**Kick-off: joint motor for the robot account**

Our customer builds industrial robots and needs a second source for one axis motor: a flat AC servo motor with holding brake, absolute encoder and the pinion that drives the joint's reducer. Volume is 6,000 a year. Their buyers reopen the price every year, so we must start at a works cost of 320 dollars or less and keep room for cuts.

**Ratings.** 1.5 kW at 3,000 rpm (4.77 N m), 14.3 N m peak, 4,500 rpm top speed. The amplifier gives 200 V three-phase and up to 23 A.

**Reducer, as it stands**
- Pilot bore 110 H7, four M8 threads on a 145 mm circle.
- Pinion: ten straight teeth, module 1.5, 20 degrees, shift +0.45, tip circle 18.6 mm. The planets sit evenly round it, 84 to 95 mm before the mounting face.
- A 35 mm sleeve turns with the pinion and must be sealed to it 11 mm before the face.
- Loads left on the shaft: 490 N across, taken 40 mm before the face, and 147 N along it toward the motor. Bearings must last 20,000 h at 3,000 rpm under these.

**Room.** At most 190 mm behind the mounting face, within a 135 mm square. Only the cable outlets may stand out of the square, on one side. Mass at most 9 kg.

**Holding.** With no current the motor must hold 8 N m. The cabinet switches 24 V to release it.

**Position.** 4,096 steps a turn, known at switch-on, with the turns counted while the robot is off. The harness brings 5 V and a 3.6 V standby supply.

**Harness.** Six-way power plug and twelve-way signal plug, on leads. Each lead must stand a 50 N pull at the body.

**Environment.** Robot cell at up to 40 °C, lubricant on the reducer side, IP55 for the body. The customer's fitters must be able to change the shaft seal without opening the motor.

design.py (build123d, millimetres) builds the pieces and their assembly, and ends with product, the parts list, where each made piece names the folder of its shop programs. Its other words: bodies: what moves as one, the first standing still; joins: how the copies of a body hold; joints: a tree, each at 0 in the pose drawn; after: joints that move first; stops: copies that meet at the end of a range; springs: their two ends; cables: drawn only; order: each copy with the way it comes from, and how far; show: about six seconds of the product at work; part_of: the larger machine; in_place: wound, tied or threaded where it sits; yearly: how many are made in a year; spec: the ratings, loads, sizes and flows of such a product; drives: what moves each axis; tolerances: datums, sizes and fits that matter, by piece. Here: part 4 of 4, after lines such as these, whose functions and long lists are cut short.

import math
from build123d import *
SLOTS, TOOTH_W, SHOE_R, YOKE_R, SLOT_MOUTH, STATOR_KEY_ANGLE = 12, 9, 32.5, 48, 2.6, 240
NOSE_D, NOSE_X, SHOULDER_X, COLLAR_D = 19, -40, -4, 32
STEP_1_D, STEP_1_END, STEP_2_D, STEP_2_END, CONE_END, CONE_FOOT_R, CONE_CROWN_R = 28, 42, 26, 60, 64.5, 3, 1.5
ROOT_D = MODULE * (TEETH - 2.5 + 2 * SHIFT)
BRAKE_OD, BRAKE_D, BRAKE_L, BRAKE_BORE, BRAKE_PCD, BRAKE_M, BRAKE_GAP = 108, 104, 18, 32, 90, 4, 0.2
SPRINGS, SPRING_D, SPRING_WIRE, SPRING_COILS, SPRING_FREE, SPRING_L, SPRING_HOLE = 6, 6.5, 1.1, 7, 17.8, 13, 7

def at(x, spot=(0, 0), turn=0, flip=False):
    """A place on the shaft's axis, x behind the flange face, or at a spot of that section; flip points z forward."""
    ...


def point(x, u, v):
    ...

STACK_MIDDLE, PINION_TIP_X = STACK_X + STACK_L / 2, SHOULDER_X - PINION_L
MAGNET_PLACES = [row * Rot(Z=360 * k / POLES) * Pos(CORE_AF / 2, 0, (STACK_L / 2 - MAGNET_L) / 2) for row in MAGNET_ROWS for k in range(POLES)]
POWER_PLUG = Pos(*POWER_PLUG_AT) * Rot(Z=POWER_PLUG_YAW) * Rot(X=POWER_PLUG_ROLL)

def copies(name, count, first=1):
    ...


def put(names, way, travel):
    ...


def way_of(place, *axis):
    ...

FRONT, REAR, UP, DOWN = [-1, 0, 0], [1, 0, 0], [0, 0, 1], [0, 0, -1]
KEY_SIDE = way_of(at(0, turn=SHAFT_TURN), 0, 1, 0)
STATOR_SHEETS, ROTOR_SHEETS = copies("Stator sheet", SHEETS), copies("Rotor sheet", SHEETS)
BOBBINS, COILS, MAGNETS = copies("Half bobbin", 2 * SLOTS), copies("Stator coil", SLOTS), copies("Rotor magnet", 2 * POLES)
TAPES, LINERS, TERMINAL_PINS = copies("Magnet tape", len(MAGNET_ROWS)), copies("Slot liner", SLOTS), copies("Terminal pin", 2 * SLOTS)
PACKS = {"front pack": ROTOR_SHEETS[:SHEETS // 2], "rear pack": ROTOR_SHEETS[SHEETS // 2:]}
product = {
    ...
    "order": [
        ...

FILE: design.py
        # The packs come baked; the magnets go on unmagnetised, and the rotor is magnetised once it is taped and balanced
        {"group": "rotor", "steps": [
            {"put": ["Shaft-1"]}, put("End plate-1", REAR, 120), put("Rotor key-1", KEY_SIDE, 10), *[put(f"@{name}", REAR, 120) for name in PACKS],
            put("End plate-2", REAR, 80), put("Rotor ring-1", REAR, 80), *[put(magnet, way_of(place, 1, 0, 0), 6) for magnet, place in zip(MAGNETS, MAGNET_PLACES)],
            *[{"put": [tape], "in_place": "wound"} for tape in TAPES],
            put(["Rear bearing outer ring-1", "Rear bearing inner ring-1"], REAR, 70)]},  # pressed on while the shaft's nose stands on the anvil
        put("@rotor", REAR, 70),
        put("Front circlip-1", FRONT, 50),
        {"group": "seal", "steps": [{"put": ["Seal plate-1"]}, put("Shaft seal-1", REAR, 10), put("Plate ring-1", REAR, 6)]},
        put("@seal", FRONT, 50),
        put(copies("Plate screw", 3), FRONT, 15),
        {"group": "core", "steps": [
            {"put": STATOR_SHEETS[:1]}, *[put(sheet, REAR, 2) for sheet in STATOR_SHEETS[1:]],
            put(LINERS, REAR, 50), put(BOBBINS[:SLOTS], FRONT, 8), put(BOBBINS[SLOTS:], REAR, 8), put(TERMINAL_PINS, REAR, 8),
            {"put": COILS, "in_place": "wound"}, put("Star board-1", REAR, 10), {"put": ["Phase tie-1"], "in_place": "tied"},
            put("Stator key-1", way_of(at(0, turn=STATOR_KEY_ANGLE), 1, 0, 0), 5), put("Stator frame-1", REAR, 70)]},
        put("@core", REAR, 130),
        put("Wave washer-1", REAR, 60),
        {"group": "bracket", "steps": [{"put": ["Rear bracket-1"]}, put("Rear dowel-1", REAR, 15), put("Creep ring-1", FRONT, 10),
                                       put("Earth lug-1", FRONT, 15), put("Earth washer-1", FRONT, 15), put("Earth screw-1", FRONT, 15)]},
        put("@bracket", REAR, 70),
        {"group": "magnet", "steps": [{"put": ["Brake body-1"]}, put("Lead bush-1", FRONT, 10), put("Coil cup-1", REAR, 15), put("Brake coil-1", REAR, 15)]},
        put("@magnet", REAR, 50),
        put(copies("Brake screw", 3), REAR, 30),
        put("Hub key-1", KEY_SIDE, 5),
        put("Brake hub-1", REAR, 35), put("Hub circlip-1", REAR, 20),
        put(copies("Brake spring", SPRINGS), REAR, 15), put("Armature-1", REAR, 35), put(copies("Brake spacer", 3), REAR, 10), put("Friction disc-1", REAR, 30),
        put("Fixed plate-1", REAR, 25), put(copies("Spacer screw", 3), REAR, 25),
        {"group": "housing", "steps": [{"put": ["Brake housing-1"]}, put(copies("Board dowel", 2), REAR, 10)]},
        put("@housing", REAR, 50), put(copies("Tie bolt", 4), REAR, 130), put("Dust seal-1", REAR, 15), put("Encoder key-1", KEY_SIDE, 5), put("Cover ring-1", REAR, 25),
        {"group": "lamp", "steps": [{"put": ["Encoder base-1"]}, put("Encoder lamp-1", FRONT, 15)]},
        put("@lamp", REAR, 25), put(copies("Post sleeve", 3), REAR, 20),

        {"group": "disc", "steps": [{"put": ["Encoder hub-1"]}, put("Code disc-1", REAR, 5), put("Count magnet-1", REAR, 5)]},
        put("Encoder shim-1", REAR, 10), put("@disc", REAR, 15), put("Hub screw-1", REAR, 15),
        {"group": "head", "steps": [{"put": ["Photodiode array-1"]}, put("Grating-1", FRONT, 5)]},
        {"group": "board", "steps": [{"put": ["Encoder board-1"]}, put("@head", FRONT, 5), put(copies("Turn latch", 2), FRONT, 5), put("Turn counter-1", REAR, 5), put("Board socket-1", REAR, 5)]},
        put("@board", REAR, 10), put(copies("Encoder screw", 3), REAR, 30), put("Board plug-1", UP, 10),
        put("Encoder cover-1", REAR, 40), put(copies("Cover screw", 4), REAR, 50),
        put("Outlet gasket-1", UP, 10), put("Outlet block-1", UP, 10), put(copies("Outlet washer", 2), UP, 10), put(copies("Outlet screw", 2), UP, 20),  # the washers come captive on their screws
        put("Cable gland-1", UP, 15),
        put("Grommet-1", UP, 10), put("Hood gasket-1", UP, 10), put("Cable bush-1", UP, 10), put("Crimp ring-1", REAR, 5), put("Encoder hood-1", UP, 15),
        put([*copies("Short hood screw", 2), *copies("Long hood screw", 2)], UP, 20),
        put("Pinion key-1", KEY_SIDE, 10),
        {"group": "pinion", "steps": [{"put": ["Pinion-1"]}, put("Collar ring-1", REAR, 12)]},
        put("@pinion", FRONT, 40), put("Pinion washer-1", FRONT, 5), put("Pinion bolt-1", FRONT, 75),
        put(["Marker sleeve-1", "Power sleeve-1", "Encoder sleeve-1"], UP, 30),
        put("Power socket-1", UP, 30), put("Power plug-1", way_of(POWER_PLUG, 1, 0, 0), 12), put(copies("Battery terminal", 2), UP, 30), put("Encoder plug-1", UP, 30),
        {"put": ["Cable tie-1", "Black cable tie-1"], "in_place": "tied"},
    ],
    "show": [
        {"move": {"brake": BRAKE_GAP}, "seconds": 0.4},
        {"move": {"shaft": 1080}, "seconds": 2.4},
        {"move": {"shaft": -360}, "seconds": 2.2},
        {"move": {"shaft": 0}, "seconds": 0.8},
        {"move": {"brake": 0}, "seconds": 0.4},
    ],
    "spec": {
        "grams": 8100,
        "volts": 200, "watts": 1500, "ip": 55,  # the IP number is the body's: the plugs and battery terminals are unsealed
        "mates": [["Flange-1", "PCD 145"]],
        "loads": [{"joint": "shaft", "newton_metres": 14.3}, {"on": "Pinion-1", "newtons": 490, "way": DOWN, "at": point(NOSE_X, 0, STEP_1_D / 2)},
                  {"on": "Pinion-1", "newtons": 147, "way": REAR, "at": point(PINION_TIP_X, 0, ROOT_D / 2)}],
    },
}
